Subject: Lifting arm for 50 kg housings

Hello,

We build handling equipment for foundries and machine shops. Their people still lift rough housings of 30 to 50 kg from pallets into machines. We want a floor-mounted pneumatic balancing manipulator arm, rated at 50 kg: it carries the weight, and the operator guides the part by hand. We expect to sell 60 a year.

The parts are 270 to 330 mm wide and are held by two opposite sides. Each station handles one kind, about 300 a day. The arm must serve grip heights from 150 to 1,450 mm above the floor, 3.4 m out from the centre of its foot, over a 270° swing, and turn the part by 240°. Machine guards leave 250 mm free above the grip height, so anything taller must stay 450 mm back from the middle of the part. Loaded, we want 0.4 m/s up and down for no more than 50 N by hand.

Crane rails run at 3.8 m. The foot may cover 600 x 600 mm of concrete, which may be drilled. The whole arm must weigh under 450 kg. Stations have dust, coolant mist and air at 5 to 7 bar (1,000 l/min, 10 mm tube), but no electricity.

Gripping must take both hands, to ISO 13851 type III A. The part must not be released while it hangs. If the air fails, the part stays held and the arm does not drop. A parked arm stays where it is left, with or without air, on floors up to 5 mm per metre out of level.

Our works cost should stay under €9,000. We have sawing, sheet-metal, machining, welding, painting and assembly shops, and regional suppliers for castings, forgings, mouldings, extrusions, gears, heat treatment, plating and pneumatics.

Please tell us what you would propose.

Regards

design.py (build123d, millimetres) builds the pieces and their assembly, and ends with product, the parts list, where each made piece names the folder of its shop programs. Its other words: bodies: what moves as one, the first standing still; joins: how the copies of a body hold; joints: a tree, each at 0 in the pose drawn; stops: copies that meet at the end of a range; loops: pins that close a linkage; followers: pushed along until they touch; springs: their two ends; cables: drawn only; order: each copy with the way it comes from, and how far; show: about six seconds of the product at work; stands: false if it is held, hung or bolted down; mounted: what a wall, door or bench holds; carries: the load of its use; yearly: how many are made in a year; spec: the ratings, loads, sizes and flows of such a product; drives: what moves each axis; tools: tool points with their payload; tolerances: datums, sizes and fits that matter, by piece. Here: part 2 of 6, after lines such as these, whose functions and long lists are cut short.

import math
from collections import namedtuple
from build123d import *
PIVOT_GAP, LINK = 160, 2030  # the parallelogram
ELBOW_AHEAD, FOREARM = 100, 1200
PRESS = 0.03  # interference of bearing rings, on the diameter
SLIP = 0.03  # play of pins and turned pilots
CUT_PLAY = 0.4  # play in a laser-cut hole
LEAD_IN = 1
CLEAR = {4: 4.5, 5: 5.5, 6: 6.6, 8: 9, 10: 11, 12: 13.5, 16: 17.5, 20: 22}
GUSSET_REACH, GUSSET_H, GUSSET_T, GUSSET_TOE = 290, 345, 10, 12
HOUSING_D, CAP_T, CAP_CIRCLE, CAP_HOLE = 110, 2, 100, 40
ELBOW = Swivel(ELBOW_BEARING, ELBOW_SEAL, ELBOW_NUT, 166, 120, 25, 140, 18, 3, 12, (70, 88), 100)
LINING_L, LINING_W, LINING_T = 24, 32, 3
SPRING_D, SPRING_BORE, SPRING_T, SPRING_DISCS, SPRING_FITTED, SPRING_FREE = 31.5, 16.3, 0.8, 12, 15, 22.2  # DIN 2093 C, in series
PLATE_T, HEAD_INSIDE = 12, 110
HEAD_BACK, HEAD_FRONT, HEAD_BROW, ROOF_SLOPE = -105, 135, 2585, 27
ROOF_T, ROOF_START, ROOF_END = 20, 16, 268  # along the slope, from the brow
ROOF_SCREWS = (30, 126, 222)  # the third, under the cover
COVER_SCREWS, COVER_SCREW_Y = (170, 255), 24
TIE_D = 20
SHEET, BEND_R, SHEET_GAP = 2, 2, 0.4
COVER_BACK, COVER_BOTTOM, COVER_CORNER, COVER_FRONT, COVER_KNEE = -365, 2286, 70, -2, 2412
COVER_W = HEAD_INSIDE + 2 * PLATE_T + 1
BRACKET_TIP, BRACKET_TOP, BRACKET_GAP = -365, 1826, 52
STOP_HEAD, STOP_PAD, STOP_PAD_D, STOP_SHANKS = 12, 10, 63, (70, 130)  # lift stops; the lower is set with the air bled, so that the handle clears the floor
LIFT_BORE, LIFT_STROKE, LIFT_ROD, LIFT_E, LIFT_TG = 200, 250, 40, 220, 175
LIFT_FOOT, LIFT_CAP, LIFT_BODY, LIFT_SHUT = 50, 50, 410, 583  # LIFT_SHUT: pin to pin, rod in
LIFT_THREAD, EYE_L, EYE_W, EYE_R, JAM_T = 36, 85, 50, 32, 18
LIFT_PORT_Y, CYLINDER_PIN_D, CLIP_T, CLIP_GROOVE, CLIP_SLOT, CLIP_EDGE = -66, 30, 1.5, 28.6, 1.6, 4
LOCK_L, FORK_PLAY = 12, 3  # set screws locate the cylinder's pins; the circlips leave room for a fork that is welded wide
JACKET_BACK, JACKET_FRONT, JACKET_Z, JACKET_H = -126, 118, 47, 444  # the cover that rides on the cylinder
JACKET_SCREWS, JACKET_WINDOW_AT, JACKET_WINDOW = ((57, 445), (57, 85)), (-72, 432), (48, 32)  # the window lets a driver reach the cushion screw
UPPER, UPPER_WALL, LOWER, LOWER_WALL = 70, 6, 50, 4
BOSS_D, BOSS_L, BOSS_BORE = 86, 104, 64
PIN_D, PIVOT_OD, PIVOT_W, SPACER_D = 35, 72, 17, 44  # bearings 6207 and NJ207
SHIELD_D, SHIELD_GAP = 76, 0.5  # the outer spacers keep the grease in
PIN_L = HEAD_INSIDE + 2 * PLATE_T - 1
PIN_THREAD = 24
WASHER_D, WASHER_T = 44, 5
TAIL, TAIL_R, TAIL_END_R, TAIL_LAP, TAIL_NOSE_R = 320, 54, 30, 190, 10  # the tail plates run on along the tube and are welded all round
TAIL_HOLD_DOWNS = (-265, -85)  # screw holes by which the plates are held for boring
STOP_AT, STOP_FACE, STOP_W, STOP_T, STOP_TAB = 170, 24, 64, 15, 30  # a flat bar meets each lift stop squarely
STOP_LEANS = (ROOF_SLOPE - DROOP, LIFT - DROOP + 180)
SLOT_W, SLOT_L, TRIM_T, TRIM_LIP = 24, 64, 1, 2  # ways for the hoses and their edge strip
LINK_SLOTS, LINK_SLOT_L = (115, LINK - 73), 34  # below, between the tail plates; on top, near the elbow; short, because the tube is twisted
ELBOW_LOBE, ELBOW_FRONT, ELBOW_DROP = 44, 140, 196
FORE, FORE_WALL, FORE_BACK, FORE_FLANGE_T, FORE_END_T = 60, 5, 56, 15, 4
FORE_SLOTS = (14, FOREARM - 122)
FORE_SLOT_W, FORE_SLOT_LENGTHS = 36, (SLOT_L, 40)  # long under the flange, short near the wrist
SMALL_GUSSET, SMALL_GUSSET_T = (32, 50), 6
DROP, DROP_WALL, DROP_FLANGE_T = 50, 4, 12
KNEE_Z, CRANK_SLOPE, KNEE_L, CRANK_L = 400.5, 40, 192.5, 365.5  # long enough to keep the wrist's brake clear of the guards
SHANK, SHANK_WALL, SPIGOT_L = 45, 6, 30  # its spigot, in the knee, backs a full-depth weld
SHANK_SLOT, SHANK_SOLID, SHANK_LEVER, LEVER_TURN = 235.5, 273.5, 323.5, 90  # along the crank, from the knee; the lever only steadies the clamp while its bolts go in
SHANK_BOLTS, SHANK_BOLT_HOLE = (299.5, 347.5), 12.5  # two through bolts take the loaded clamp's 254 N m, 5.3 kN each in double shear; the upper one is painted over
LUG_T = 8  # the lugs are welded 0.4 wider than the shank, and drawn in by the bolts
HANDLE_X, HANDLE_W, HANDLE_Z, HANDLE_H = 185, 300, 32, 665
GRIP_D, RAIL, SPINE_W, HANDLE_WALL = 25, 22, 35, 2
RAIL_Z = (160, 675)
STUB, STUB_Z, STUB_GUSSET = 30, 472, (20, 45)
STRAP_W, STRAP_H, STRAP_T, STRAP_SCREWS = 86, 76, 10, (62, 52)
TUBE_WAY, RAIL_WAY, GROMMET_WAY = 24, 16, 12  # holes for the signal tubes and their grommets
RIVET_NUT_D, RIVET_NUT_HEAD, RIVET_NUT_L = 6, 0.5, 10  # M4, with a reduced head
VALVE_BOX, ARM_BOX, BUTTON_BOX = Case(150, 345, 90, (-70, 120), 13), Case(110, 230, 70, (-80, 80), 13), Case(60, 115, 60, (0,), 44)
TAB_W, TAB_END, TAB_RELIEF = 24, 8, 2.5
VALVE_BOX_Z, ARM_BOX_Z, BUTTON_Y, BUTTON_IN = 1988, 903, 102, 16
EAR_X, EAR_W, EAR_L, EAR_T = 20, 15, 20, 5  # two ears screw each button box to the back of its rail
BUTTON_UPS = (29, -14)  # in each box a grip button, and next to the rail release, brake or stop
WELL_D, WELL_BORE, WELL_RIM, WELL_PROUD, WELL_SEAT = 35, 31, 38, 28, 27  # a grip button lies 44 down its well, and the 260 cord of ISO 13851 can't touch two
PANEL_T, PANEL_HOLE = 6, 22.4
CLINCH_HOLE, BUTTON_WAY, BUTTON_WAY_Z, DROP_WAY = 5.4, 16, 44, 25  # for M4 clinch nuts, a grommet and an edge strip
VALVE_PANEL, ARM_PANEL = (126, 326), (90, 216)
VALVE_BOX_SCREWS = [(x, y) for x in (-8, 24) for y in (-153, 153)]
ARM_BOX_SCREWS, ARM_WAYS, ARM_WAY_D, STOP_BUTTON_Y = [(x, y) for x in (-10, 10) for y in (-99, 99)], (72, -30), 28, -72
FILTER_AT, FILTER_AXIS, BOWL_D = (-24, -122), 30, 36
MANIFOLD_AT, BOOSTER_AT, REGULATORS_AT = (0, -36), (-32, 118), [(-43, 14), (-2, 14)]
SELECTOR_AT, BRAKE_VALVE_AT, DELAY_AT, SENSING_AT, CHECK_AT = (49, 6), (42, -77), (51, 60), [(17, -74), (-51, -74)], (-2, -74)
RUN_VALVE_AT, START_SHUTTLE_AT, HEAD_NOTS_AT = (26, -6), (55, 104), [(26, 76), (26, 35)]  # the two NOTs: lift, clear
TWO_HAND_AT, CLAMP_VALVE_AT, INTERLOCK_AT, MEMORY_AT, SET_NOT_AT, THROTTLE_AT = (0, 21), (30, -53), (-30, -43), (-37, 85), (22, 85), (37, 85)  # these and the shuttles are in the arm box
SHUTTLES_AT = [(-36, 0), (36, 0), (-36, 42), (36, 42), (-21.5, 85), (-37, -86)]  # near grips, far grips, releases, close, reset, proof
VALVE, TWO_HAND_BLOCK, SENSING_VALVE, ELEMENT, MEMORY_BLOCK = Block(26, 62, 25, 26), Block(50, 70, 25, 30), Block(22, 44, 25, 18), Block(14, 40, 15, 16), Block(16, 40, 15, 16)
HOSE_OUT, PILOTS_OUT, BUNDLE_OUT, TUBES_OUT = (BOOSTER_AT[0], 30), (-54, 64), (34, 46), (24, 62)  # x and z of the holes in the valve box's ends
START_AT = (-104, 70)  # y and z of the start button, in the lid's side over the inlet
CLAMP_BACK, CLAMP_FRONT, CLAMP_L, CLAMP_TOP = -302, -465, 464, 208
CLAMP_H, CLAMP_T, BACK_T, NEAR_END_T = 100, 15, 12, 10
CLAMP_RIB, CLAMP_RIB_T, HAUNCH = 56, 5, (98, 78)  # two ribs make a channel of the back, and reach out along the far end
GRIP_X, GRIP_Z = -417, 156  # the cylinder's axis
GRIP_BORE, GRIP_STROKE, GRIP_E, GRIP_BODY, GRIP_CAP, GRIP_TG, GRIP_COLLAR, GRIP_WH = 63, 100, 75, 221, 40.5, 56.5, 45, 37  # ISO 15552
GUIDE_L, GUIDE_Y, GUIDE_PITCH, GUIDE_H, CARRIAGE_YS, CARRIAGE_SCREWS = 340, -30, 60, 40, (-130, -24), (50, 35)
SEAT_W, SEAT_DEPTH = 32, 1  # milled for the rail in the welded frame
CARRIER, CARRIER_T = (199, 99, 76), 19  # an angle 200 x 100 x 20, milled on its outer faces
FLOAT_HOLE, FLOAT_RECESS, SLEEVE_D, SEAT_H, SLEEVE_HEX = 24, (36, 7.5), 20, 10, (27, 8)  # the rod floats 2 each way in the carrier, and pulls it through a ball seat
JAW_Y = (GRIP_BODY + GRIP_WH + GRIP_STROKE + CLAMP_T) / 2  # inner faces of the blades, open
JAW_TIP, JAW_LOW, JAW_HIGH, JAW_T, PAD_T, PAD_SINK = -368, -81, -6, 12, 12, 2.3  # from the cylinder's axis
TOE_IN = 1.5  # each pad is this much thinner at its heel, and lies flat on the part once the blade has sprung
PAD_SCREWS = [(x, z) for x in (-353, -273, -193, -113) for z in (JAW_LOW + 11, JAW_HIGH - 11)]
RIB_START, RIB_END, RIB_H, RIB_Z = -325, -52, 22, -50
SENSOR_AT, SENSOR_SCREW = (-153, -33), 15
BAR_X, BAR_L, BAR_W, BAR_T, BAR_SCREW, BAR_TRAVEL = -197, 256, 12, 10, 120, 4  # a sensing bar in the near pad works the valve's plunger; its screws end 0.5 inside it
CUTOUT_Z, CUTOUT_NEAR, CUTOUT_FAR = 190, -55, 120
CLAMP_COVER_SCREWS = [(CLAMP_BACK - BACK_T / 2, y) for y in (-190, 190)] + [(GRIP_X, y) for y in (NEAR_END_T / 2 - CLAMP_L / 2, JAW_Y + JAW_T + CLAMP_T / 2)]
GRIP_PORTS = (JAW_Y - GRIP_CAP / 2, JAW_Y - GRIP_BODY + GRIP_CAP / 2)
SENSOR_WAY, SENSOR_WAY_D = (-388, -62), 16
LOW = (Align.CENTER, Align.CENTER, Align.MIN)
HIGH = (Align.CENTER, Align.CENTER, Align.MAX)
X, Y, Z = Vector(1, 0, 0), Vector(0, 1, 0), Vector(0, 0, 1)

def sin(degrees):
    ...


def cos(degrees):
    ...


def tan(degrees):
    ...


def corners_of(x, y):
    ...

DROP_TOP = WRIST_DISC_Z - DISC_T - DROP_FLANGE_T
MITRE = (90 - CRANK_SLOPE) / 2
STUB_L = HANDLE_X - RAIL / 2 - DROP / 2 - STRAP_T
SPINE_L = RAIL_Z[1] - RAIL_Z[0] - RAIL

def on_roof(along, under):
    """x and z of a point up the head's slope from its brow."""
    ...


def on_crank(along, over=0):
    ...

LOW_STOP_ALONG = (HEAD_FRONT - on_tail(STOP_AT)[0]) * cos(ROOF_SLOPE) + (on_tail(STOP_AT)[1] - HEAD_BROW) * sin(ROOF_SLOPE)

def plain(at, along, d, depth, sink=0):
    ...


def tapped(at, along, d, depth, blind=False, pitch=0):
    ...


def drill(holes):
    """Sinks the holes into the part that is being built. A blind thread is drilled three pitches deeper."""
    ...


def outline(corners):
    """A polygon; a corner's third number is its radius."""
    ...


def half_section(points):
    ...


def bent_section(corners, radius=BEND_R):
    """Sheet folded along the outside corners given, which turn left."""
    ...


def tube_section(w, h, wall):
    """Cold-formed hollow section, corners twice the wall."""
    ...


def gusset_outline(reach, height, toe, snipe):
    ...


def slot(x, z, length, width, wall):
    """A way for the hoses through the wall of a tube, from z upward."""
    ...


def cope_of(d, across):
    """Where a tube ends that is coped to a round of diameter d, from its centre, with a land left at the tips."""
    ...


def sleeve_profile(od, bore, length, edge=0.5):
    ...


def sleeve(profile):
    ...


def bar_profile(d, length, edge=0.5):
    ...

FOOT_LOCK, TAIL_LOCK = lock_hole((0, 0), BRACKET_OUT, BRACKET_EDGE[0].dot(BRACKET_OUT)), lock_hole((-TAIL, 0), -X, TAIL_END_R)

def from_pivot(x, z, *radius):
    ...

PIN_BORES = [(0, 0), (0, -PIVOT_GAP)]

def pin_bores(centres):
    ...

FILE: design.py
ROOF_HOLES = [tapped((-along, side * HEAD_INSIDE / 2, -ROOF_T / 2), Y * -side, 8, 16, blind=True) for side in (-1, 1) for along in ROOF_SCREWS]
ROOF_HOLES += [tapped((-along, side * COVER_SCREW_Y, 0), -Z, 6, 12, blind=True) for side in (-1, 1) for along in COVER_SCREWS]
ROOF_HOLES += [tapped((-LOW_STOP_ALONG, 0, 0), -Z, 20, ROOF_T)]


def make_roof_bar():
    with BuildPart() as bar:
        with Locations((-ROOF_START, 0)):
            Box(ROOF_END - ROOF_START, HEAD_INSIDE, ROOF_T, align=(Align.MAX, Align.CENTER, Align.MAX))
        drill(ROOF_HOLES)
    return bar.part


TIE_HOLES = [tapped((0, 0, side * HEAD_INSIDE / 2), Z * -side, 8, 16, blind=True) for side in (-1, 1)]


def make_tie_bar():
    with BuildPart() as bar:
        Cylinder(TIE_D / 2, HEAD_INSIDE)
        drill(TIE_HOLES)
    return bar.part


def cover_corners():
    """The hood's outside, from its front edge on the slope, over the top and down the back."""
    def slope(x):
        return HEAD_BROW + (HEAD_FRONT - x) * tan(ROOF_SLOPE) + SHEET / cos(ROOF_SLOPE)
    top = slope(HEAD_BACK - 4)
    return [from_pivot(COVER_FRONT, slope(COVER_FRONT)), from_pivot(HEAD_BACK - 4, top), from_pivot(COVER_BACK + COVER_CORNER, top), from_pivot(COVER_BACK, top - COVER_CORNER), from_pivot(COVER_BACK, COVER_BOTTOM)]


def make_hood_strip():
    roof = Vector(sin(ROOF_SLOPE), cos(ROOF_SLOPE))
    with BuildPart() as strip:
        extrude(bent_section(cover_corners()), amount=COVER_W / 2, both=True)
        drill([plain((*from_pivot(*on_roof(along, -SHEET)), side * COVER_SCREW_Y), -roof, CLEAR[6], SHEET) for side in (-1, 1) for along in COVER_SCREWS])
    return strip.part


def make_hood_cheek():
    front, *bends, back = cover_corners()
    with BuildPart() as cheek:
        extrude(outline([front, *((*c, BEND_R + SHEET) for c in bends), back, from_pivot(HEAD_BACK - 3, COVER_BOTTOM, 5), from_pivot(COVER_FRONT, COVER_KNEE, 40)]), amount=SHEET)
    return cheek.part


def jacket_half(side):
    half = LIFT_E / 2 + SHEET
    with BuildPart() as jacket:
        extrude(Pos(0, 0, JACKET_Z) * bent_section([(JACKET_FRONT, side * half), (JACKET_BACK, side * half), (JACKET_BACK, side * SHEET_GAP)][::side]), amount=JACKET_H, dir=Z)
        drill([plain((x, side * half, z), Y * -side, CLEAR[8], SHEET) for x, z in JACKET_SCREWS])
        if side < 0:
            with BuildSketch(Plane.XZ.offset(half)):
                with Locations(JACKET_WINDOW_AT):
                    RectangleRounded(*JACKET_WINDOW, 5)
            extrude(amount=-SHEET, mode=Mode.SUBTRACT)
    return jacket.part


def make_near_jacket():
    return jacket_half(-1)


def make_far_jacket():
    return jacket_half(1)


def clip_pin_profile(grip):
    """Pushed through the fork and the cylinder's eye, with a DIN 471 groove on each side of the fork."""
    r, near, far = (CYLINDER_PIN_D - SLIP) / 2, (grip + FORK_PLAY) / 2, (grip + FORK_PLAY) / 2 + CLIP_SLOT
    upper = [(r, near), (CLIP_GROOVE / 2, near), (CLIP_GROOVE / 2, far), (r, far), (r, far + CLIP_EDGE, LEAD_IN), (0, far + CLIP_EDGE)]
    return [(p[0], -p[1], *p[2:]) for p in upper[::-1]] + upper


TAIL_GRIP, FOOT_GRIP = UPPER + 2 * PLATE_T, BRACKET_GAP + 2 * PLATE_T


def make_tail_pin():
    return sleeve(clip_pin_profile(TAIL_GRIP))


def make_foot_pin():
    return sleeve(clip_pin_profile(FOOT_GRIP))


EYE_SPACER_L = (UPPER - EYE_W - 1) / 2
EYE_SPACER = sleeve_profile(SPACER_D, CYLINDER_PIN_D + 0.3, EYE_SPACER_L)


def make_eye_spacer():  # keeps the rod eye in the middle of the tail
    return sleeve(EYE_SPACER)


# ================================================================ links; the origin is the pivot in the head
def link_tube(side, wall, slots):
    start = cope_of(BOSS_D, side)
    with BuildPart() as tube:
        extrude(Plane.YZ.offset(start) * tube_section(side, side, wall), amount=LINK - 2 * start)
        with Locations(Plane.XZ):
            with Locations((0, 0), (LINK, 0)):
                Cylinder(BOSS_D / 2, side, mode=Mode.SUBTRACT)
        for x, z in zip(slots, (-side / 2, side / 2 - wall)):
            slot(x, z, LINK_SLOT_L, SLOT_W, wall)
    return tube.part


def make_upper_link():
    return link_tube(UPPER, UPPER_WALL, LINK_SLOTS)


def make_lower_link():
    return link_tube(LOWER, LOWER_WALL, ())


def boss_profile():
    end, seat = BOSS_L / 2, (PIVOT_OD - PRESS) / 2
    return [(BOSS_D / 2, -end, LEAD_IN), (BOSS_D / 2, end, LEAD_IN), (seat, end, LEAD_IN), (seat, end - PIVOT_W), (BOSS_BORE / 2, end - PIVOT_W),
            (BOSS_BORE / 2, PIVOT_W - end), (seat, PIVOT_W - end), (seat, -end, LEAD_IN)]


def make_link_boss():
    return sleeve(boss_profile())


def taper_to(x, radius):
    """The flanks from the round at the pivot to a smaller one at x."""
    lean = math.degrees(math.asin((TAIL_R - radius) / x))
    flank = [(centre + r * sin(lean), r * cos(lean)) for centre, r in ((0, TAIL_R), (x, radius))]
    return outline(flank + [(a, -b) for a, b in flank[::-1]])


TAIL_HOLES = [plain((x, 0, PLATE_T), -Z, CLEAR[6], PLATE_T) for x in TAIL_HOLD_DOWNS]


def make_tail_plate():
    with BuildPart() as plate:
        with BuildSketch():
            Circle(TAIL_R)
            for x, radius in ((-TAIL, TAIL_END_R), (TAIL_LAP, TAIL_NOSE_R)):
                add(taper_to(x, radius))
                with Locations((x, 0)):
                    Circle(radius)
            for x, d in ((0, BOSS_D + CUT_PLAY), (-TAIL, CYLINDER_PIN_D)):
                with Locations((x, 0)):
                    Circle(d / 2, mode=Mode.SUBTRACT)
            with Locations(*[Pos(-STOP_AT, 0) * Rot(0, 0, -lean) * Pos(0, STOP_FACE - STOP_T / 2) for lean in STOP_LEANS]):
                Rectangle(STOP_TAB + CUT_PLAY, STOP_T + CUT_PLAY, mode=Mode.SUBTRACT)
        extrude(amount=PLATE_T)
        drill(TAIL_LOCK + TAIL_HOLES)
    return plate.part


def make_stop_bar():
    with BuildPart() as bar:
        with BuildSketch():
            Rectangle(STOP_W, UPPER)
            Rectangle(STOP_TAB, TAIL_GRIP)
        extrude(amount=STOP_T)
    return bar.part


PIN_HOLES = [tapped((0, 0, side * PIN_L / 2), Z * -side, 10, PIN_THREAD, blind=True) for side in (-1, 1)]
LINK_PIN = [(0, -PIN_L / 2), ((PIN_D - SLIP) / 2, -PIN_L / 2, LEAD_IN), ((PIN_D - SLIP) / 2, PIN_L / 2, LEAD_IN), (0, PIN_L / 2)]
INNER_SPACER = sleeve_profile(SPACER_D, PIN_D + 0.3, BOSS_L - 2 * PIVOT_W)
OUTER_SPACER_L = (HEAD_INSIDE - BOSS_L) / 2  # faced to suit the welded elbow block
OUTER_SPACER = [((PIN_D + 0.3) / 2, 0, 0.3), (SPACER_D / 2, 0), (SPACER_D / 2, SHIELD_GAP), (SHIELD_D / 2, SHIELD_GAP), (SHIELD_D / 2, OUTER_SPACER_L, 0.3), ((PIN_D + 0.3) / 2, OUTER_SPACER_L, 0.3)]
END_WASHER = sleeve_profile(WASHER_D, CLEAR[10], WASHER_T)


def make_link_pin():
    with BuildPart() as pin:
        revolve(half_section(LINK_PIN), Axis.Z)
        drill(PIN_HOLES)
    return pin.part


def make_inner_spacer():
    return sleeve(INNER_SPACER)


def make_outer_spacer():
    return sleeve(OUTER_SPACER)


def make_end_washer():
    return sleeve(END_WASHER)


# ================================================================ elbow block and forearm
def make_elbow_plate():
    """About the upper pin."""
    top = ELBOW.height - ELBOW_DROP
    with BuildPart() as plate:
        extrude(outline([(-ELBOW_LOBE, -ELBOW_DROP, 10), (ELBOW_FRONT, -ELBOW_DROP, 3), (ELBOW_FRONT, top, 3), (56, top, 25), (28, ELBOW_LOBE, 30), (-ELBOW_LOBE, ELBOW_LOBE, 30)]), amount=PLATE_T)
        pin_bores(PIN_BORES)
    return plate.part


FORE_END = FOREARM - cope_of(HOUSING_D, FORE)


def make_forearm():
    with BuildPart() as tube:
        extrude(Plane.YZ.offset(-FORE_BACK) * tube_section(FORE, FORE, FORE_WALL), amount=FORE_BACK + FORE_END)
        with Locations((FOREARM, 0)):
            Cylinder(HOUSING_D / 2, FORE, mode=Mode.SUBTRACT)
        for x, length in zip(FORE_SLOTS, FORE_SLOT_LENGTHS):
            slot(x, FORE / 2 - FORE_WALL, length, FORE_SLOT_W, FORE_WALL)
    return tube.part


def make_forearm_end():
    with BuildPart() as end:
        with BuildSketch():
            RectangleRounded(FORE - FORE_WALL, FORE - FORE_WALL, 1.5 * FORE_WALL)
        extrude(amount=FORE_END_T)
    return end.part


def make_small_gusset():
    with BuildPart() as gusset:
        extrude(gusset_outline(*SMALL_GUSSET, 4, 5), amount=SMALL_GUSSET_T)
    return gusset.part


# ================================================================ drop arm; the mitred tubes run along z from the knee, the shank along x
DROP_L = DROP_TOP - KNEE_Z
DROP_HOLES = [plain((DROP / 2, 0, ARM_BOX_Z + y - KNEE_Z), -X, DROP_WAY, DROP_WALL) for y in ARM_WAYS]
DROP_HOLES += [plain((DROP / 2, 0, STUB_Z - KNEE_Z), -X, TUBE_WAY, DROP_WALL)]
DROP_HOLES += [tapped((DROP / 2, x, ARM_BOX_Z + y - KNEE_Z), -X, 4, DROP_WALL) for x, y in ARM_BOX_SCREWS]


def mitred_tube(length, holes=()):
    with BuildPart() as tube:
        extrude(Pos(0, 0, -DROP) * tube_section(DROP, DROP, DROP_WALL), amount=length + DROP)
        split(bisect_by=Plane((0, 0, 0), z_dir=(sin(MITRE), 0, cos(MITRE))))
        drill(holes)
    return tube.part


def make_drop_tube():
    return mitred_tube(DROP_L, DROP_HOLES)


def make_knee():
    return mitred_tube(KNEE_L)


SHANK_HOLES = [plain((along, -SHANK / 2, 0), Y, SHANK_BOLT_HOLE, SHANK) for along in SHANK_BOLTS] + [tapped((SHANK_LEVER, -SHANK / 2, 0), Y, 10, 16, blind=True)]
SHANK_SLOT_W = 20


def spigot_outline():
    with BuildSketch() as spigot:
        RectangleRounded(DROP - 2 * DROP_WALL - CUT_PLAY, DROP - 2 * DROP_WALL - CUT_PLAY, SHANK_WALL)
    return Plane.YZ.offset(KNEE_L - SPIGOT_L) * spigot.sketch


def make_shank():
    with BuildPart() as tube:
        extrude(Plane.YZ.offset(KNEE_L - SPIGOT_L) * tube_section(SHANK, SHANK, SHANK_WALL), amount=SPIGOT_L)
        extrude(spigot_outline(), amount=SPIGOT_L, mode=Mode.INTERSECT)
        extrude(Plane.YZ.offset(KNEE_L) * tube_section(SHANK, SHANK, SHANK_WALL), amount=SHANK_SOLID - KNEE_L)
        slot(SHANK_SLOT, -SHANK / 2, SLOT_L, SHANK_SLOT_W, SHANK_WALL)
    return tube.part


def make_shank_end():  # solid where the clamp's lugs squeeze it
    with BuildPart() as end:
        with Locations((SHANK_SOLID, 0)):
            Box(CRANK_L - SHANK_SOLID, SHANK, SHANK, align=(Align.MIN, Align.CENTER, Align.CENTER))
        drill(SHANK_HOLES)
    return end.part


# ================================================================ handle
def make_handle_grip():
    with BuildPart() as grip:
        with BuildSketch():
            Circle(GRIP_D / 2)
            Circle(GRIP_D / 2 - HANDLE_WALL, mode=Mode.SUBTRACT)
        extrude(amount=HANDLE_H)
    return grip.part


RAIL_HALF = HANDLE_W / 2 - cope_of(GRIP_D, RAIL)
RAIL_HOLES = [plain((0, 0, -RAIL / 2), Z, RAIL_WAY, HANDLE_WALL + 1)]
RAIL_HOLES += [plain((side * BUTTON_Y + dx, RAIL / 2, 0), -Y, d, HANDLE_WALL + 1) for side in (-1, 1) for dx, d in ((-EAR_X, RIVET_NUT_D), (0, GROMMET_WAY), (EAR_X, RIVET_NUT_D))]


def make_handle_rail():
    with BuildPart() as rail:
        extrude(Plane.YZ * tube_section(RAIL, RAIL, HANDLE_WALL), amount=RAIL_HALF, both=True)
        with GridLocations(HANDLE_W, 0, 2, 1):
            Cylinder(GRIP_D / 2, RAIL, mode=Mode.SUBTRACT)
        drill(RAIL_HOLES)
    return rail.part


SPINE_HOLES = [plain((-RAIL / 2, 0, STUB_Z - RAIL_Z[0] - RAIL / 2), X, TUBE_WAY, HANDLE_WALL)]


def make_handle_spine():
    with BuildPart() as spine:
        extrude(tube_section(RAIL, SPINE_W, HANDLE_WALL), amount=SPINE_L)
        drill(SPINE_HOLES)
    return spine.part


def make_handle_stub():
    with BuildPart() as stub:
        extrude(tube_section(STUB, STUB, HANDLE_WALL), amount=STUB_L)
    return stub.part


def make_stub_gusset():
    with BuildPart() as gusset:
        extrude(gusset_outline(*STUB_GUSSET, 3, 4), amount=FORE_END_T)
    return gusset.part


HANDLE_PLATE_HOLES = [tapped((x, y, STRAP_T), -Z, 8, STRAP_T) for x, y in corners_of(*STRAP_SCREWS)]


def make_handle_plate():
    with BuildPart() as plate:
        with BuildSketch():
            RectangleRounded(STRAP_W, STRAP_H, 5)
            Circle(TUBE_WAY / 2, mode=Mode.SUBTRACT)
        extrude(amount=STRAP_T)
        drill(HANDLE_PLATE_HOLES)
    return plate.part


def make_strap_plate():
    with BuildPart() as plate:
        with BuildSketch():
            RectangleRounded(STRAP_W, STRAP_H, 5)
            with GridLocations(*STRAP_SCREWS, 2, 2):
                Circle(CLEAR[8] / 2, mode=Mode.SUBTRACT)
        extrude(amount=STRAP_T)
    return plate.part


# ================================================================ boxes: a tray with two ends and side tabs, and a lid over it
def tray_half(case):
    return case.w / 2 - SHEET - SHEET_GAP


def tab_holes(case):
    return [plain((side * tray_half(case), y, case.screw_z), X * -side, CLINCH_HOLE, SHEET) for side in (-1, 1) for y in case.tabs]


def end_hole(case, end, x, z, d):
    return plain((x, end * case.h / 2, z), Y * -end, d, SHEET)


def tray(case, holes):
    half, deep, bend, tab_h = tray_half(case), case.d - SHEET - BEND_R, BEND_R + SHEET, case.screw_z + TAB_END
    with BuildPart() as part:
        extrude(Plane.YZ * bent_section([(-case.h / 2, deep), (-case.h / 2, 0), (case.h / 2, 0), (case.h / 2, deep)]), amount=half, both=True)
        for y in case.tabs:
            with Locations((half, y), (-half, y)):
                Box(2 * (bend + SHEET), TAB_W + 2 * TAB_RELIEF, SHEET, align=LOW, mode=Mode.SUBTRACT)  # bend reliefs
            extrude(Plane.XZ.offset(-y) * bent_section([(-half, tab_h), (-half, 0), (half, 0), (half, tab_h)]), amount=TAB_W / 2, both=True)
        drill(tab_holes(case) + holes)
    return part.part


def lid(case, holes=(), notch=None):
    half = case.w / 2
    with BuildPart() as part:
        extrude(Plane.XZ * bent_section([(half, 0), (half, case.d), (-half, case.d), (-half, 0)]), amount=case.h / 2, both=True)
        drill([plain((side * half, y, case.screw_z), X * -side, CLEAR[4], SHEET) for side in (-1, 1) for y in case.tabs] + list(holes))
        if notch:
            with BuildSketch(Plane.YZ.offset(half)):
                SlotCenterPoint((notch[0], 0), notch, 20)
            extrude(amount=-SHEET, mode=Mode.SUBTRACT)
    return part.part


PANEL_TOP = SHEET + PANEL_T
INLET = (FILTER_AT[1], PANEL_TOP + FILTER_AXIS)
BOX_WAYS = ((1, HOSE_OUT), (-1, TUBES_OUT), (1, PILOTS_OUT))
START_HOLE = plain((VALVE_BOX.w / 2, *START_AT), -X, PANEL_HOLE, SHEET)


def make_valve_box_tray():
    holes = [plain((x, y, 0), Z, CLEAR[5], SHEET) for x, y in VALVE_BOX_SCREWS]
    holes += [end_hole(VALVE_BOX, end, *place, 25) for end, place in BOX_WAYS] + [end_hole(VALVE_BOX, 1, *BUNDLE_OUT, 30.5), end_hole(VALVE_BOX, -1, FILTER_AT[0], INLET[1], BOWL_D + 3)]
    return tray(VALVE_BOX, holes)


def make_valve_box_lid():
    return lid(VALVE_BOX, [START_HOLE], INLET)


def make_arm_box_tray():
    return tray(ARM_BOX, [plain((x, y, 0), Z, CLEAR[4], SHEET) for x, y in ARM_BOX_SCREWS] + [plain((0, y, 0), Z, ARM_WAY_D, SHEET) for y in ARM_WAYS])


def make_arm_box_lid():
    return lid(ARM_BOX, [plain((0, STOP_BUTTON_Y, ARM_BOX.d), -Z, PANEL_HOLE, SHEET)])


def make_button_box_tray():
    holes = [plain((0, y, 0), Z, d, SHEET) for y, d in zip(BUTTON_UPS, (WELL_D + CUT_PLAY, PANEL_HOLE))]
    return tray(BUTTON_BOX, holes + [end_hole(BUTTON_BOX, -1, 0, BUTTON_WAY_Z, BUTTON_WAY)])


def make_button_box_lid():
    return lid(BUTTON_BOX)


BUTTON_WELL = [(WELL_BORE / 2, -WELL_PROUD, 0.5), (WELL_RIM / 2, -WELL_PROUD, LEAD_IN), (WELL_RIM / 2, 0), (WELL_D / 2, 0), (WELL_D / 2, WELL_SEAT + SHEET, 0.5),
               (PANEL_HOLE / 2, WELL_SEAT + SHEET), (PANEL_HOLE / 2, WELL_SEAT), (WELL_BORE / 2, WELL_SEAT)]


def make_button_well():  # z = 0 is the box's face
    return sleeve(BUTTON_WELL)


EAR_HOLES = [plain((RAIL / 2, 0, EAR_T), -Z, CLEAR[4], EAR_T)]


def make_button_box_ear():
    with BuildPart() as ear:
        Box(EAR_L, EAR_W, EAR_T, align=(Align.MIN, Align.CENTER, Align.MIN))
        drill(EAR_HOLES)
    return ear.part


def placed(centres, holes):
    return [(x + dx, y + dy) for x, y in centres for dx, dy in holes]


def screws_of(block, *centres):
    return placed(centres, [(0, -block.screw), (0, block.screw)])


MANIFOLD_SCREWS, FILTER_SCREWS, REGULATOR_SCREWS, BOOSTER_SCREWS = [(-54, 0), (54, 0)], [(-27, -14), (27, 14)], [(-11, -24), (11, -24)], [(-22, -37), (22, -37)]
HEAD_LONG_SCREWS = screws_of(VALVE, SELECTOR_AT, BRAKE_VALVE_AT) + placed([MANIFOLD_AT], MANIFOLD_SCREWS) + screws_of(SENSING_VALVE, *SENSING_AT, DELAY_AT)
HEAD_SHORT_SCREWS = placed([FILTER_AT], FILTER_SCREWS) + placed(REGULATORS_AT, REGULATOR_SCREWS) + placed([BOOSTER_AT], BOOSTER_SCREWS)
ARM_LONG_SCREWS = screws_of(TWO_HAND_BLOCK, TWO_HAND_AT) + screws_of(VALVE, CLAMP_VALVE_AT) + screws_of(SENSING_VALVE, INTERLOCK_AT)
HEAD_ELEMENT_SCREWS = screws_of(ELEMENT, CHECK_AT, *HEAD_NOTS_AT, RUN_VALVE_AT, START_SHUTTLE_AT)
ARM_ELEMENT_SCREWS = screws_of(ELEMENT, *SHUTTLES_AT, SET_NOT_AT, THROTTLE_AT) + screws_of(MEMORY_BLOCK, MEMORY_AT)
VALVE_PANEL_HOLES = [tapped((x, y, PANEL_T), -Z, 4, PANEL_T) for x, y in HEAD_LONG_SCREWS + HEAD_SHORT_SCREWS + HEAD_ELEMENT_SCREWS]
ARM_PANEL_HOLES = [tapped((x, y, PANEL_T), -Z, 4, PANEL_T) for x, y in ARM_LONG_SCREWS + ARM_ELEMENT_SCREWS]


def panel(size, screw, screws, ways, holes):
    with BuildPart() as plate:
        with BuildSketch():
            RectangleRounded(*size, 5)
            with Locations(*screws):
                Circle(CLEAR[screw] / 2, mode=Mode.SUBTRACT)
            for y in ways:
                with Locations((0, y)):
                    Circle(ARM_WAY_D / 2, mode=Mode.SUBTRACT)
        extrude(amount=PANEL_T)
        drill(holes)
    return plate.part


def make_head_valve_plate():
    return panel(VALVE_PANEL, 5, VALVE_BOX_SCREWS, (), VALVE_PANEL_HOLES)


def make_arm_valve_plate():
    return panel(ARM_PANEL, 4, ARM_BOX_SCREWS, ARM_WAYS, ARM_PANEL_HOLES)


# ================================================================ clamp; in the drop arm's x, y and height
CLAMP_INSIDE = CLAMP_BACK - BACK_T
GUIDE_SCREWS = [GUIDE_Y + (k - 2.5) * GUIDE_PITCH for k in range(6)]
CLAMP_BACK_HOLES = [plain((0, y, GRIP_Z - CLAMP_TOP), -X, CLEAR[6], BACK_T) for y in GUIDE_SCREWS]
CLAMP_BACK_HOLES += [tapped((x - CLAMP_BACK, y, 0), -Z, 5, 10, blind=True) for x, y in CLAMP_COVER_SCREWS[:2]]
SEAT_L = GUIDE_L + SEAT_W

def make_clamp_back():
    with BuildPart() as back:
        Box(BACK_T, CLAMP_L, CLAMP_H, align=(Align.MAX, Align.CENTER, Align.MAX))
        with BuildSketch(Plane.YZ.offset(-BACK_T)):
            with Locations((GUIDE_Y, GRIP_Z - CLAMP_TOP)):
                SlotOverall(SEAT_L, SEAT_W)
        extrude(amount=SEAT_DEPTH, mode=Mode.SUBTRACT)
        drill(CLAMP_BACK_HOLES)
    return back.part


def make_clamp_rib():
    near, far, (reach, length) = NEAR_END_T - CLAMP_L / 2, JAW_Y + JAW_T, HAUNCH
    with BuildPart() as rib:
        extrude(outline([(0, near), (0, far), (-reach, far), (-reach, far - 6), (-CLAMP_RIB, far - length, 40), (-CLAMP_RIB, near)]), amount=CLAMP_RIB_T)
    return rib.part


def grip_screw_holes(thickness):
    return [plain((x, y, thickness), -Z, CLEAR[8], thickness) for x, y in corners_of(GRIP_TG, GRIP_TG)]


def cover_screw_hole(thickness):
    return [tapped((0, CLAMP_TOP - GRIP_Z, thickness / 2), -Y, 5, 10, blind=True)]


CLAMP_END_HOLES, NEAR_END_HOLES = grip_screw_holes(CLAMP_T) + cover_screw_hole(CLAMP_T), cover_screw_hole(NEAR_END_T)


def end_plate(thickness, holes):
    """About the cylinder's axis."""
    front, back, top = CLAMP_FRONT + SHEET - GRIP_X, CLAMP_INSIDE - GRIP_X, CLAMP_TOP - GRIP_Z
    with BuildPart() as end:
        extrude(outline([(front, top - CLAMP_H, 2), (back, top - CLAMP_H), (back, top), (front, top, 3)]), amount=thickness)
        drill(holes)
    return end.part


def make_clamp_end():  # carries the fixed jaw and the cylinder
    return end_plate(CLAMP_T, CLAMP_END_HOLES)


def make_near_clamp_end():
    return end_plate(NEAR_END_T, NEAR_END_HOLES)


def from_back(x, z, *radius):
    return (x - CLAMP_BACK, z - CLAMP_TOP, *radius)


LUG_HOLES = [plain((*from_back(*on_crank(along)), LUG_T), -Z, d, LUG_T) for along, d in (*((bolt, SHANK_BOLT_HOLE) for bolt in SHANK_BOLTS), (SHANK_LEVER, CLEAR[10]))]


def make_clamp_lug():
    nose = SHANK_BOLTS[0] - 20
    with BuildPart() as lug:
        extrude(outline([(0, 12 - CLAMP_H), from_back(*on_crank(nose, -20), 14), from_back(*on_crank(nose, 20), 14), (0, -10)]), amount=LUG_T)
        drill(LUG_HOLES)
    return lug.part


def make_clamp_cover():
    top, low = CLAMP_TOP + SHEET, CLAMP_TOP - CLAMP_H
    with BuildPart() as cover:
        extrude(Plane.XZ * bent_section([(CLAMP_BACK, top), (CLAMP_FRONT, top), (CLAMP_FRONT, low)]), amount=CLAMP_L / 2, both=True)
        with BuildSketch(Plane.YZ.offset(CLAMP_FRONT)):  # the jaws come through here
            with Locations((CUTOUT_NEAR, CUTOUT_Z)):
                RectangleRounded(CLAMP_L, CLAMP_H, 3, align=(Align.MAX, Align.MAX))
            with Locations((CUTOUT_FAR, CUTOUT_Z)):
                RectangleRounded(CLAMP_L, CLAMP_H, 3, align=(Align.MIN, Align.MAX))
        extrude(amount=SHEET, mode=Mode.SUBTRACT)
        drill([plain((x, y, top), -Z, CLEAR[5], SHEET) for x, y in CLAMP_COVER_SCREWS] + [plain((GRIP_X, y, top), -Z, 25, SHEET) for y in GRIP_PORTS] + [plain((*SENSOR_WAY, top), -Z, SENSOR_WAY_D, SHEET)])
    return cover.part


CARRIER_X = CLAMP_INSIDE + SEAT_DEPTH - GUIDE_H  # its heel lies on the carriages and against the blade
CARRIER_ROD = CARRIER_X - GRIP_X
CARRIER_HOLES = [plain((y + JAW_Y + x, 0, z), Y, CLEAR[6], CARRIER_T) for y in CARRIAGE_YS for x, z in corners_of(*CARRIAGE_SCREWS)]
CARRIER_HOLES += [tapped((0, CARRIER_ROD + y, z), X, 8, CARRIER_T) for y, z in corners_of(GRIP_TG, GRIP_TG)] + [plain((0, CARRIER_ROD, 0), X, FLOAT_HOLE, CARRIER_T)]


def make_jaw_carrier():
    (a, b, height), wall = CARRIER, CARRIER_T
    with BuildPart() as carrier:
        extrude(outline([(0, 0), (a, 0), (a, wall), (wall, wall), (wall, b), (0, b)]), amount=height / 2, both=True)
        drill(CARRIER_HOLES + [plain((wall, CARRIER_ROD, 0), -X, *FLOAT_RECESS)])
    return carrier.part


ROD_WASHER_T = 3
SLEEVE_L = CLAMP_T - ROD_WASHER_T + SEAT_H
SLEEVE_NUT = [(0, 0), (SLEEVE_D / 2, 0, 0.5), (SLEEVE_D / 2, SLEEVE_L), (15, SLEEVE_L), (15, SLEEVE_L + SLEEVE_HEX[1], 1.5), (0, SLEEVE_L + SLEEVE_HEX[1])]
SLEEVE_THREAD = [tapped((0, 0, 0), Z, 16, SLEEVE_L + SLEEVE_HEX[1], pitch=1.5)]


def make_sleeve_nut():  # tightened on the rod's washer to 30 N m, with thread lock, it leaves the carrier 0.5 of end play
    with BuildPart() as nut:
        revolve(half_section(SLEEVE_NUT), Axis.Z)
        hexagon(SLEEVE_HEX[0], SLEEVE_L + SLEEVE_HEX[1], mode=Mode.INTERSECT)
        drill(SLEEVE_THREAD)
    return nut.part


BAR_SCREWS = [(BAR_X + dx, SENSOR_AT[1]) for dx in (-BAR_SCREW, BAR_SCREW)]
BAR_HOLES = [tapped((x, y, 0), Z, 5, BAR_T) for x, y in BAR_SCREWS]


def make_sensing_bar():
    with BuildPart() as bar:
        with Locations((BAR_X, SENSOR_AT[1])):
            Box(BAR_L, BAR_W, BAR_T, align=LOW)
        drill(BAR_HOLES)
    return bar.part


SENSOR_SCREWS = [(SENSOR_AT[0] + dx, SENSOR_AT[1]) for dx in (-SENSOR_SCREW, SENSOR_SCREW)]
JAW_HOLES = grip_screw_holes(JAW_T) + [tapped((x, y, JAW_T), -Z, 5, JAW_T) for x, y in PAD_SCREWS]
JAW_HOLES += [tapped((x, y, JAW_T), -Z, 4, JAW_T) for x, y in SENSOR_SCREWS] + [plain((*SENSOR_AT, JAW_T), -Z, 9, JAW_T)] + [plain((x, y, JAW_T), -Z, 6.3, JAW_T) for x, y in BAR_SCREWS]
JAW_NECK, JAW_ROOT, PAD_END = -88, 40, -54  # the blade sweeps up from its neck to the root


def jaw_top(x):
    """The height of the sweep at x."""
    return JAW_HIGH + (x - JAW_NECK) * (JAW_ROOT - JAW_HIGH) / (-JAW_ROOT + 6 - JAW_NECK)


def make_jaw_blade():
    """About the cylinder's axis."""
    with BuildPart() as blade:
        extrude(outline([(JAW_TIP, JAW_LOW, 6), (-JAW_ROOT, JAW_LOW, 10), (0, -JAW_ROOT - 2, 10), (JAW_ROOT, -JAW_ROOT - 2, 5), (JAW_ROOT, JAW_ROOT, 5),
                         (6 - JAW_ROOT, JAW_ROOT, 6), (JAW_NECK, JAW_HIGH, 90), (JAW_TIP, JAW_HIGH, 6)]), amount=JAW_T)
        Cylinder((GRIP_COLLAR + CUT_PLAY) / 2, JAW_T, align=LOW, mode=Mode.SUBTRACT)  # ISO 15552 centring collar
        drill(JAW_HOLES)
    return blade.part


def make_jaw_rib():
    with BuildPart() as rib:
        extrude(outline([(RIB_START, 0), (RIB_END, 0), (RIB_END, RIB_H, 4), (RIB_START, RIB_H / 2, 8)]), amount=GUSSET_T)
    return rib.part


def pad_holes(face):
    return [plain((x, y, PAD_T * (face > 0)), Z * -face, CLEAR[5], PAD_T, sink=11.2 + 2 * PAD_SINK) for x, y in PAD_SCREWS]


def pad_corners():
    return [(JAW_TIP, JAW_LOW, 6), (PAD_END, JAW_LOW, 4), (PAD_END, jaw_top(PAD_END), 2), (JAW_NECK, JAW_HIGH, 90), (JAW_TIP, JAW_HIGH, 6)]


BAR_SLOT = (BAR_L + BAR_W + 1, BAR_W + 1)


def jaw_pad(face):
    with BuildPart() as pad:
        extrude(outline(pad_corners()), amount=PAD_T)
        split(bisect_by=Plane((JAW_TIP, 0, PAD_T * (face > 0)), z_dir=(-TOE_IN, 0, -face * (PAD_END - JAW_TIP))))
        drill(pad_holes(face))
        if face < 0:
            with BuildSketch():
                with Locations((BAR_X, SENSOR_AT[1])):
                    SlotOverall(*BAR_SLOT)
            extrude(amount=PAD_T, mode=Mode.SUBTRACT)
    return pad.part


def make_far_pad():
    return jaw_pad(1)


def make_near_pad():
    return jaw_pad(-1)


# ================================================================ standard parts
CAP_HEADS = {4: (7, 3), 5: (8.5, 4), 6: (10, 5), 8: (13, 6), 10: (16, 8), 12: (18, 10)}  # head, key


def hexagon(flats, height, z=0, mode=Mode.ADD):
    with BuildSketch(mode=Mode.PRIVATE) as section:
        RegularPolygon(flats / 2, 6, major_radius=False)
    extrude(Pos(0, 0, z) * section.sketch, amount=height, dir=Z, mode=mode)


def shank(d, length):
    return [(d / 2, 0), (d / 2, -length, 0.6), (0, -length)]


def cap_screw(d, length):  # ISO 4762
    head, key = CAP_HEADS[d]
    with BuildPart() as screw:
        revolve(half_section([(0, d), (head / 2, d, d / 11), (head / 2, 0), *shank(d, length)]), Axis.Z)
        hexagon(key, 0.55 * d, 0.45 * d, Mode.SUBTRACT)
    return screw.part


def sunk_screw(d, length, key):  # ISO 10642
    with BuildPart() as screw:
        revolve(half_section([(0, 0), (1.12 * d, 0), (d / 2, -0.62 * d), *shank(d, length)[1:]]), Axis.Z)
        hexagon(key, 0.44 * d, -0.44 * d, Mode.SUBTRACT)
    return screw.part


def button_screw(d, length):  # ISO 7380
    (head, key), high = {4: (7.6, 2.5), 5: (9.5, 3), 6: (10.5, 4), 8: (14, 5)}[d], 0.55 * d
    with BuildPart() as screw:
        with BuildSketch(Plane.XZ):
            with BuildLine():
                ThreePointArc((head / 2, 0.15 * high), (0.39 * head, 0.65 * high), (0.62 * key, high))
                Polyline((0.62 * key, high), (0, high), (0, -length), (d / 2 - 0.5, -length), (d / 2, 0.5 - length), (d / 2, 0), (head / 2, 0), (head / 2, 0.15 * high))
            make_face()
        revolve(axis=Axis.Z)
        hexagon(key, 0.6 * high, 0.4 * high, Mode.SUBTRACT)
    return screw.part


def set_screw(d, length, key):  # ISO 4026
    with BuildPart() as screw:
        revolve(half_section([(0, 0), *shank(d, length)]), Axis.Z)
        hexagon(key, d / 2, -d / 2, Mode.SUBTRACT)
    return screw.part


def hex_nut(d, flats, height):
    edge = min(flats * 0.07, height / 4)
    with BuildPart() as nut:
        hexagon(flats, height)
        revolve(half_section([(d / 2, 0), (flats * 0.58, 0, edge), (flats * 0.58, height, edge), (d / 2, height)]), Axis.Z, mode=Mode.INTERSECT)
    return nut.part


def nylon_insert_nut():  # ISO 7040, M12
    with BuildPart() as nut:
        add(hex_nut(12, 18, 10.8))
        revolve(half_section([(6, 10.8), (8.45, 10.8), (8.45, 14.4, 1.25), (6, 14.4)]), Axis.Z)
    return nut.part


def clinch_nut():  # M4
    return sleeve([(2, -0.9), (CLINCH_HOLE / 2, -0.9), (CLINCH_HOLE / 2, 0), (3.95, 0), (3.95, 2), (2, 2)])


def rivet_nut():  # as sold, before it is set; z = 0 is under the head
    return sleeve([(2.35, RIVET_NUT_HEAD), (3.45, RIVET_NUT_HEAD), (3.45, 0), (RIVET_NUT_D / 2, 0), (RIVET_NUT_D / 2, -RIVET_NUT_L, 0.4), (2, -RIVET_NUT_L), (2, -5.5), (2.35, -5.5)])


def dowel(d, length):  # ISO 2338
    return sleeve(bar_profile(d, length, d / 10))


# ISO 7379, 6 x 16; z = 0 is the shoulder's end
SHOULDER_SCREW_D = 6  # shoulder diameter, h8
SHOULDER_SCREW_L = 16  # shoulder length, +0.25 / 0
SHOULDER_SCREW_M = 5  # thread, major diameter
SHOULDER_SCREW_PITCH = 0.8  # thread pitch
SHOULDER_SCREW_B = 9.5  # thread length below the shoulder, neck included
SHOULDER_SCREW_NECK = 3.86  # neck diameter between thread and shoulder
SHOULDER_SCREW_NECKW = 2.4  # neck length, without thread
SHOULDER_SCREW_RELIEF = 2  # grinding relief under the head, where the shoulder doesn't guide
SHOULDER_SCREW_HEAD = 10  # head diameter
SHOULDER_SCREW_K = 4.5  # head height
SHOULDER_SCREW_HEX = 3  # hexagon socket, across flats
SHOULDER_SCREW_SOCKET = 2.4  # socket depth


def make_shoulder_screw_screw():
    down = (Align.CENTER, Align.CENTER, Align.MAX)
    with BuildPart() as screw:
        with Locations((0, 0, SHOULDER_SCREW_L + SHOULDER_SCREW_K)):
            Cylinder(SHOULDER_SCREW_HEAD / 2, SHOULDER_SCREW_K, align=down)
        chamfer(screw.edges().group_by(Axis.Z)[-1], 0.04 * SHOULDER_SCREW_HEAD)
        with BuildSketch(Plane.XY.offset(SHOULDER_SCREW_L + SHOULDER_SCREW_K)):
            RegularPolygon(SHOULDER_SCREW_HEX / 2, 6, major_radius=False)
        extrude(amount=-SHOULDER_SCREW_SOCKET, mode=Mode.SUBTRACT)
        with Locations((0, 0, SHOULDER_SCREW_L)):
            Cylinder(0.47 * SHOULDER_SCREW_D, SHOULDER_SCREW_RELIEF, align=down)
        with Locations((0, 0, SHOULDER_SCREW_L - SHOULDER_SCREW_RELIEF)):
            Cylinder(SHOULDER_SCREW_D / 2, SHOULDER_SCREW_L - SHOULDER_SCREW_RELIEF, align=down)  # the ground shoulder
        chamfer(screw.edges().group_by(Axis.Z)[0], 0.03 * SHOULDER_SCREW_D)
        Cylinder(SHOULDER_SCREW_NECK / 2, SHOULDER_SCREW_NECKW, align=down)
        with Locations((0, 0, -SHOULDER_SCREW_NECKW)):
            Cylinder(SHOULDER_SCREW_M / 2, SHOULDER_SCREW_B - SHOULDER_SCREW_NECKW, align=down)  # the thread, at its major diameter
        chamfer(screw.edges().group_by(Axis.Z)[0], 0.6 * SHOULDER_SCREW_PITCH)
    return screw.part


def ball_seat():  # DIN 6319 C and D, 21
    return sleeve([(11.6, 0), (18, 0), (18, 7.5), (17.5, 7.5), (17.5, 8), (18, 8), (18, SEAT_H), (10.5, SEAT_H), (10.5, 3.7), (11.6, 3.7)])


def disc_springs():
    """The stack as fitted."""
    pitch = SPRING_FITTED / SPRING_DISCS
    edges = [((SPRING_D, SPRING_BORE)[k % 2] / 2, k * pitch) for k in range(SPRING_DISCS + 1)]
    with BuildPart() as stack:
        for (r0, z0), (r1, z1) in zip(edges, edges[1:]):
            land = math.copysign(0.5, r1 - r0)
            revolve(half_section([(r0, z0), (r0 + land, z0), (r1, z1 - SPRING_T), (r1, z1), (r1 - land, z1), (r0, z0 + SPRING_T)]), Axis.Z)
    return stack.part


def brake_lining():
    with BuildPart() as lining:
        with BuildSketch():
            RectangleRounded(LINING_L, LINING_W, 2)
        extrude(amount=LINING_T)
    return lining.part


def hex_bolt(d, length, flats, head):  # ISO 4017
    with BuildPart() as bolt:
        add(hex_nut(d, flats, head))
        revolve(half_section([(0, head), (d / 2, head), *shank(d, length)[1:]]), Axis.Z)
    return bolt.part


def slotted_nut(nut):
    with BuildPart() as part:
        revolve(half_section([(2.5 * nut.size, 0), (nut.od / 2 - 4, 0), (nut.od / 2, 2.5), (nut.od / 2, nut.width, 0.5), (2.5 * nut.size, nut.width)]), Axis.Z)
        with PolarLocations(nut.od / 2, 4):
            Box(2 * nut.key_depth, nut.tab, nut.width, align=LOW, mode=Mode.SUBTRACT)
    return part.part


def tab_washer(nut):
    """One tab lies in the spindle's keyway, and one is bent up into a slot of the nut."""
    bore = 2.5 * nut.size
    with BuildPart() as washer:
        with BuildSketch():
            Circle(nut.od / 2 - 4)
            with PolarLocations(nut.od / 2 - 2, 12, 15):
                Rectangle(8, nut.tab - 1)
            with Locations((0, nut.od / 2 - 3.25)):
                Rectangle(nut.tab - 0.5, 5.5)
            Circle(bore + 0.1, mode=Mode.SUBTRACT)
            with Locations((bore - nut.key_depth + 0.3, 0)):
                Rectangle(nut.key_depth + 1, nut.tab - 0.3, align=(Align.MIN, Align.CENTER))
        extrude(amount=nut.washer)
        with Locations((0, nut.od / 2 - 0.5, 0)):
            Box(nut.tab - 0.5, nut.washer, 6, align=(Align.CENTER, Align.MAX, Align.MIN))
    return washer.part


def circlip():  # DIN 471, 30 x 1.5
    inner = CLIP_GROOVE / 2
    with BuildPart() as ring:
        with BuildSketch():
            with Locations((0, 0.7)):
                Circle(inner + 2.8)
            with Locations((0, -0.6 * inner)):
                Rectangle(12.2, inner + 5, align=(Align.CENTER, Align.MAX))
            Circle(inner + 5, mode=Mode.INTERSECT)
            Circle(inner, mode=Mode.SUBTRACT)
            Rectangle(4.2, 2 * inner, align=(Align.CENTER, Align.MAX), mode=Mode.SUBTRACT)
            with Locations((-4.1, -16.8), (4.1, -16.8)):
                Circle(1, mode=Mode.SUBTRACT)
        extrude(amount=CLIP_T)
    return ring.part


# ================================================================ bearings and seals
def taper_cup(b):
    slope = tan(b.angle)
    with BuildPart() as ring:
        revolve(half_section([(0.04 - b.apex * slope, 0), (b.od / 2, 0, 1.5), (b.od / 2, b.cup), (0.04 + (b.cup - b.apex) * slope, b.cup)]), Axis.Z)
    return ring.part


def taper_cone(b):
    half, long, front = b.angle - b.lean, 0.68 * b.cone, b.width - b.cone
    low, high = b.width - 0.87 * b.cone, b.width - 0.19 * b.cone  # the raceway lies between two ribs
    r_low, r_high = ((z - b.apex) * tan(b.lean - half) + 0.05 for z in (low, high))
    with BuildPart() as ring:
        revolve(half_section([(b.bore / 2, front), (r_low + 0.12 * b.roller, front), (r_low + 0.12 * b.roller, low), (r_low, low), (r_high, high),
                              (r_high + 0.35 * b.roller, high), (r_high + 0.35 * b.roller, b.width), (b.bore / 2, b.width, b.corner)]), Axis.Z)
        with Locations(*[Rot(0, 0, 360 * k / b.count) * Pos(0, 0, b.apex) * Rot(0, b.lean, 0) * Pos(0, 0, b.slant) for k in range(b.count)]):
            Cone((b.slant - long / 2) * tan(half), (b.slant + long / 2) * tan(half), long)
    return ring.part


RACE_IN, RACE_OUT = 22, 32


def pivot_outer_ring(sealed):
    """35 x 72 x 17. The ball bearing has a seal at each side, the roller bearing a rib."""
    lip, edge = (RACE_IN + 1.6, 1.5) if sealed else (RACE_OUT - 2, 3.3)
    with BuildPart() as ring:
        revolve(half_section([(lip, 0.6 * sealed), (RACE_OUT, 0), (PIVOT_OD / 2, 0, 1), (PIVOT_OD / 2, PIVOT_W, 1), (RACE_OUT, PIVOT_W), (lip, PIVOT_W - 0.6 * sealed), (lip, PIVOT_W - edge),
                              (RACE_OUT, PIVOT_W - edge), (RACE_OUT, edge), (lip, edge)]), Axis.Z)
        if sealed:
            revolve(half_section(sleeve_profile(2 * RACE_OUT + 1, 2 * RACE_OUT - 4, PIVOT_W - 2 * edge)).moved(Pos(0, 0, edge)), Axis.Z)
            with Locations((0, 0, PIVOT_W / 2)):
                Torus((RACE_IN + RACE_OUT) / 2, (RACE_OUT - RACE_IN) / 2 + 0.05, mode=Mode.SUBTRACT)  # the deep groove
    return ring.part


def pivot_inner_ring(balls):
    radius = (RACE_OUT - RACE_IN) / 2
    with BuildPart() as ring:
        revolve(half_section(sleeve_profile(2 * RACE_IN + 3 * balls, PIN_D, PIVOT_W)), Axis.Z)
        with Locations((0, 0, PIVOT_W / 2)):
            with PolarLocations(RACE_IN + radius - 0.04, 9 if balls else 13):
                Sphere(radius) if balls else Cylinder(radius, 2 * radius)
    return ring.part


def lip_seal(seal):
    r, room, w = seal.d / 2, (seal.od - seal.d) / 2, seal.width
    case = [(0.93, 0), (1, 0.1), (1, 0.9), (0.93, 1), (0.76, 1), (0.72, 0.95), (0.72, 0.28)]
    lip = [(0.3, 0.28), (0.25, 0.42), (0.4, 0.66), (0.36, 0.88), (0.23, 0.95), (0, 0.72), (0.2, 0.28), (0.22, 0)]
    return sleeve([(r + a * room, b * w) for a, b in case] + [(r + a * w, b * w) for a, b in lip])


def grease_nipple():  # DIN 71412 A, M6
    with BuildPart() as nipple:
        Cylinder(3, 5.5, align=HIGH)
        chamfer(nipple.edges().group_by(Axis.Z)[0], 0.6)
        with BuildSketch():
            RegularPolygon(3.5, 6, major_radius=False, rotation=30)
        extrude(amount=3)
        revolve(half_section([(0, 3), (3, 3), (2.45, 4.4), (2.45, 5.8), (3.25, 6.8), (3.25, 7.9), (1.6, 10.5), (0, 10.5)]), Axis.Z)
        with Locations((0, 0, 10.5)):
            Cylinder(1, 1, mode=Mode.SUBTRACT)
        with Locations((0, 0, 9.6)):
            Sphere(0.9)  # the ball that closes it
        drill([plain((0, 0, -5.5), Z, 2.5, 8.5)])
    return nipple.part


def grommet(hole, bore, od, pierced=0):
    """Open, or closed by a skin that is pierced for the hose."""
    rim, mouth = od / 2, [(bore / 2, 1), (pierced / 2, 1), (pierced / 2, 2)] if pierced else [(bore / 2, 2, 0.4)]
    return sleeve([*mouth, (rim, 2, 0.7), (rim, 0), (hole / 2, 0), (hole / 2, -SHEET), (rim, -SHEET), (rim, -SHEET - 2, 0.7), (bore / 2, -SHEET - 2, 0.4)])


def slot_trim(length, width, wall):
    """Edge strip round a hose slot, whose wall lies on z = 0."""
    with BuildPart() as trim:
        for z, height, lip in ((-TRIM_T, TRIM_T, TRIM_LIP), (0, wall, 0), (wall, TRIM_T, TRIM_LIP)):
            with BuildSketch(Plane.XY.offset(z)):
                SlotOverall(length + 2 * lip, width + 2 * lip)
                SlotOverall(length - 2 * TRIM_T, width - 2 * TRIM_T, mode=Mode.SUBTRACT)
            extrude(amount=height)
    return trim.part


def way_trim():
    """Edge strip round a hole in the drop tube, whose outside is z = 0."""
    r, rim = DROP_WAY / 2, ARM_WAY_D / 2 - 0.2
    return sleeve([(r - TRIM_T, TRIM_T), (rim, TRIM_T), (rim, 0), (r, 0), (r, -DROP_WALL), (rim, -DROP_WALL), (rim, -DROP_WALL - TRIM_T), (r - TRIM_T, -DROP_WALL - TRIM_T)])


def tube_plug():
    inner = GRIP_D / 2 - HANDLE_WALL
    ribs = [p for z in (-2, -5, -8, -11) for p in ((inner - 1.2, z), (inner + 0.25, z), (inner + 0.25, z - 0.9), (inner - 1.2, z - 0.9))]
    return sleeve([(0, 4), (GRIP_D / 2, 4, 1.5), (GRIP_D / 2, 0), (inner - 1.2, 0), *ribs, (inner - 1.2, -13), (inner - 2.2, -13), (inner - 2.2, 2.8), (0, 2.8)])


def stop_bolt(length):
    with BuildPart() as bolt:
        revolve(half_section([(0, STOP_HEAD), (STOP_PAD_D / 2, STOP_HEAD), (STOP_PAD_D / 2, STOP_HEAD / 2), (10, STOP_HEAD / 2), *shank(20, length)[1:]]), Axis.Z)
        hexagon(30, STOP_HEAD / 2)
    return bolt.part


def stop_pad():
    return sleeve([(0, STOP_HEAD), (STOP_PAD_D / 2, STOP_HEAD), (STOP_PAD_D / 2, STOP_HEAD + STOP_PAD, 1), (0, STOP_HEAD + STOP_PAD)])


def clamping_lever():  # M10 x 20, 78 long
    with BuildPart() as lever:
        for x, z, w, h in ((0, 21, 6.5, 5.5), (24, 26, 6, 4.5), (52, 37, 7, 4.5), (78, 42, 7.5, 4.2)):
            with BuildSketch(Plane((x, 0, z), x_dir=Y, z_dir=X)):
                Ellipse(w, h)
        loft()
        revolve(half_section([(0, 31), (9.5, 31, 1.5), (11, 8), (8, 8), (8, 0), *shank(10, 20)]), Axis.Z)
    return lever.part


# ================================================================ cylinders and the guide, as sold
G18, G14, G38, G12, G34 = (9.73, 0.907), (13.16, 1.337), (16.66, 1.337), (20.96, 1.814), (26.44, 1.814)  # ISO 228 ports: diameter, pitch
LIFT_TOP = LIFT_FOOT + LIFT_BODY
LIFT_PORTS = [tapped((LIFT_E / 2, y, z), -X, G34[0], 16, pitch=G34[1]) for y, z in ((LIFT_PORT_Y, LIFT_TOP - LIFT_CAP / 2), (-LIFT_PORT_Y, LIFT_FOOT + LIFT_CAP / 2))]
LIFT_TAPPINGS = [tapped((LIFT_E / 2, y, LIFT_TOP - LIFT_CAP / 2), -X, G18[0], 8, pitch=G18[1]) for y in (-20, 20)]  # the set-down valve and the sink valve screw straight into these
LIFT_JACKET_HOLES = [tapped((x, side * LIFT_E / 2, z), Y * -side, 8, 14) for side in (-1, 1) for x, z in JACKET_SCREWS]
LIFT_SHOULDER = LIFT_SHUT - EYE_L - JAM_T - 4
LIFT_WALL, TIE_ROD_D = 5, 16


def air_way(port, radius, room_z):
    """From a port in an end cap to the room that it feeds."""
    mouth = Vector(port.at)
    inner = Vector(mouth.X, mouth.Y, 0).normalized() * radius + Z * mouth.Z
    start = mouth + Vector(port.along) * (port.depth - 2)
    drill([plain(start, inner - start, 0.45 * port.d, (inner - start).length), plain(inner, Z * (room_z - mouth.Z), 0.5 * port.d, abs(room_z - mouth.Z))])


def lift_cylinder_barrel():
    with BuildPart() as barrel:
        for z in (LIFT_FOOT, LIFT_TOP - LIFT_CAP):
            with BuildSketch(Plane.XY.offset(z)):
                RectangleRounded(LIFT_E, LIFT_E, 20)
            extrude(amount=LIFT_CAP)
        with BuildSketch(Plane.XY.offset(LIFT_FOOT + LIFT_CAP)):
            Circle(LIFT_BORE / 2 + LIFT_WALL)
            Circle(LIFT_BORE / 2, mode=Mode.SUBTRACT)
            with GridLocations(LIFT_TG, LIFT_TG, 2, 2):
                Circle(TIE_ROD_D / 2)
        extrude(amount=LIFT_BODY - 2 * LIFT_CAP)
        with BuildSketch(Plane.XZ):
            Circle(EYE_R)
            Rectangle(2 * EYE_R, LIFT_FOOT, align=(Align.CENTER, Align.MIN))
            Circle((CYLINDER_PIN_D + SLIP) / 2, mode=Mode.SUBTRACT)
        extrude(amount=EYE_W / 2, both=True)
        with Locations((0, 0, LIFT_TOP)):
            Cylinder(35, 12, align=LOW)
            Cylinder(LIFT_ROD / 2 + 0.1, 2 * LIFT_CAP, mode=Mode.SUBTRACT)
        drill(LIFT_PORTS + LIFT_TAPPINGS + LIFT_JACKET_HOLES + [plain((JACKET_WINDOW_AT[0], -LIFT_E / 2, JACKET_WINDOW_AT[1]), Y, 14, 4)])  # the last is the cushion screw
        for port in LIFT_PORTS[:1] + LIFT_TAPPINGS:
            air_way(port, 80, LIFT_TOP - LIFT_CAP)
        air_way(LIFT_PORTS[1], 80, LIFT_FOOT + LIFT_CAP)
    return barrel.part
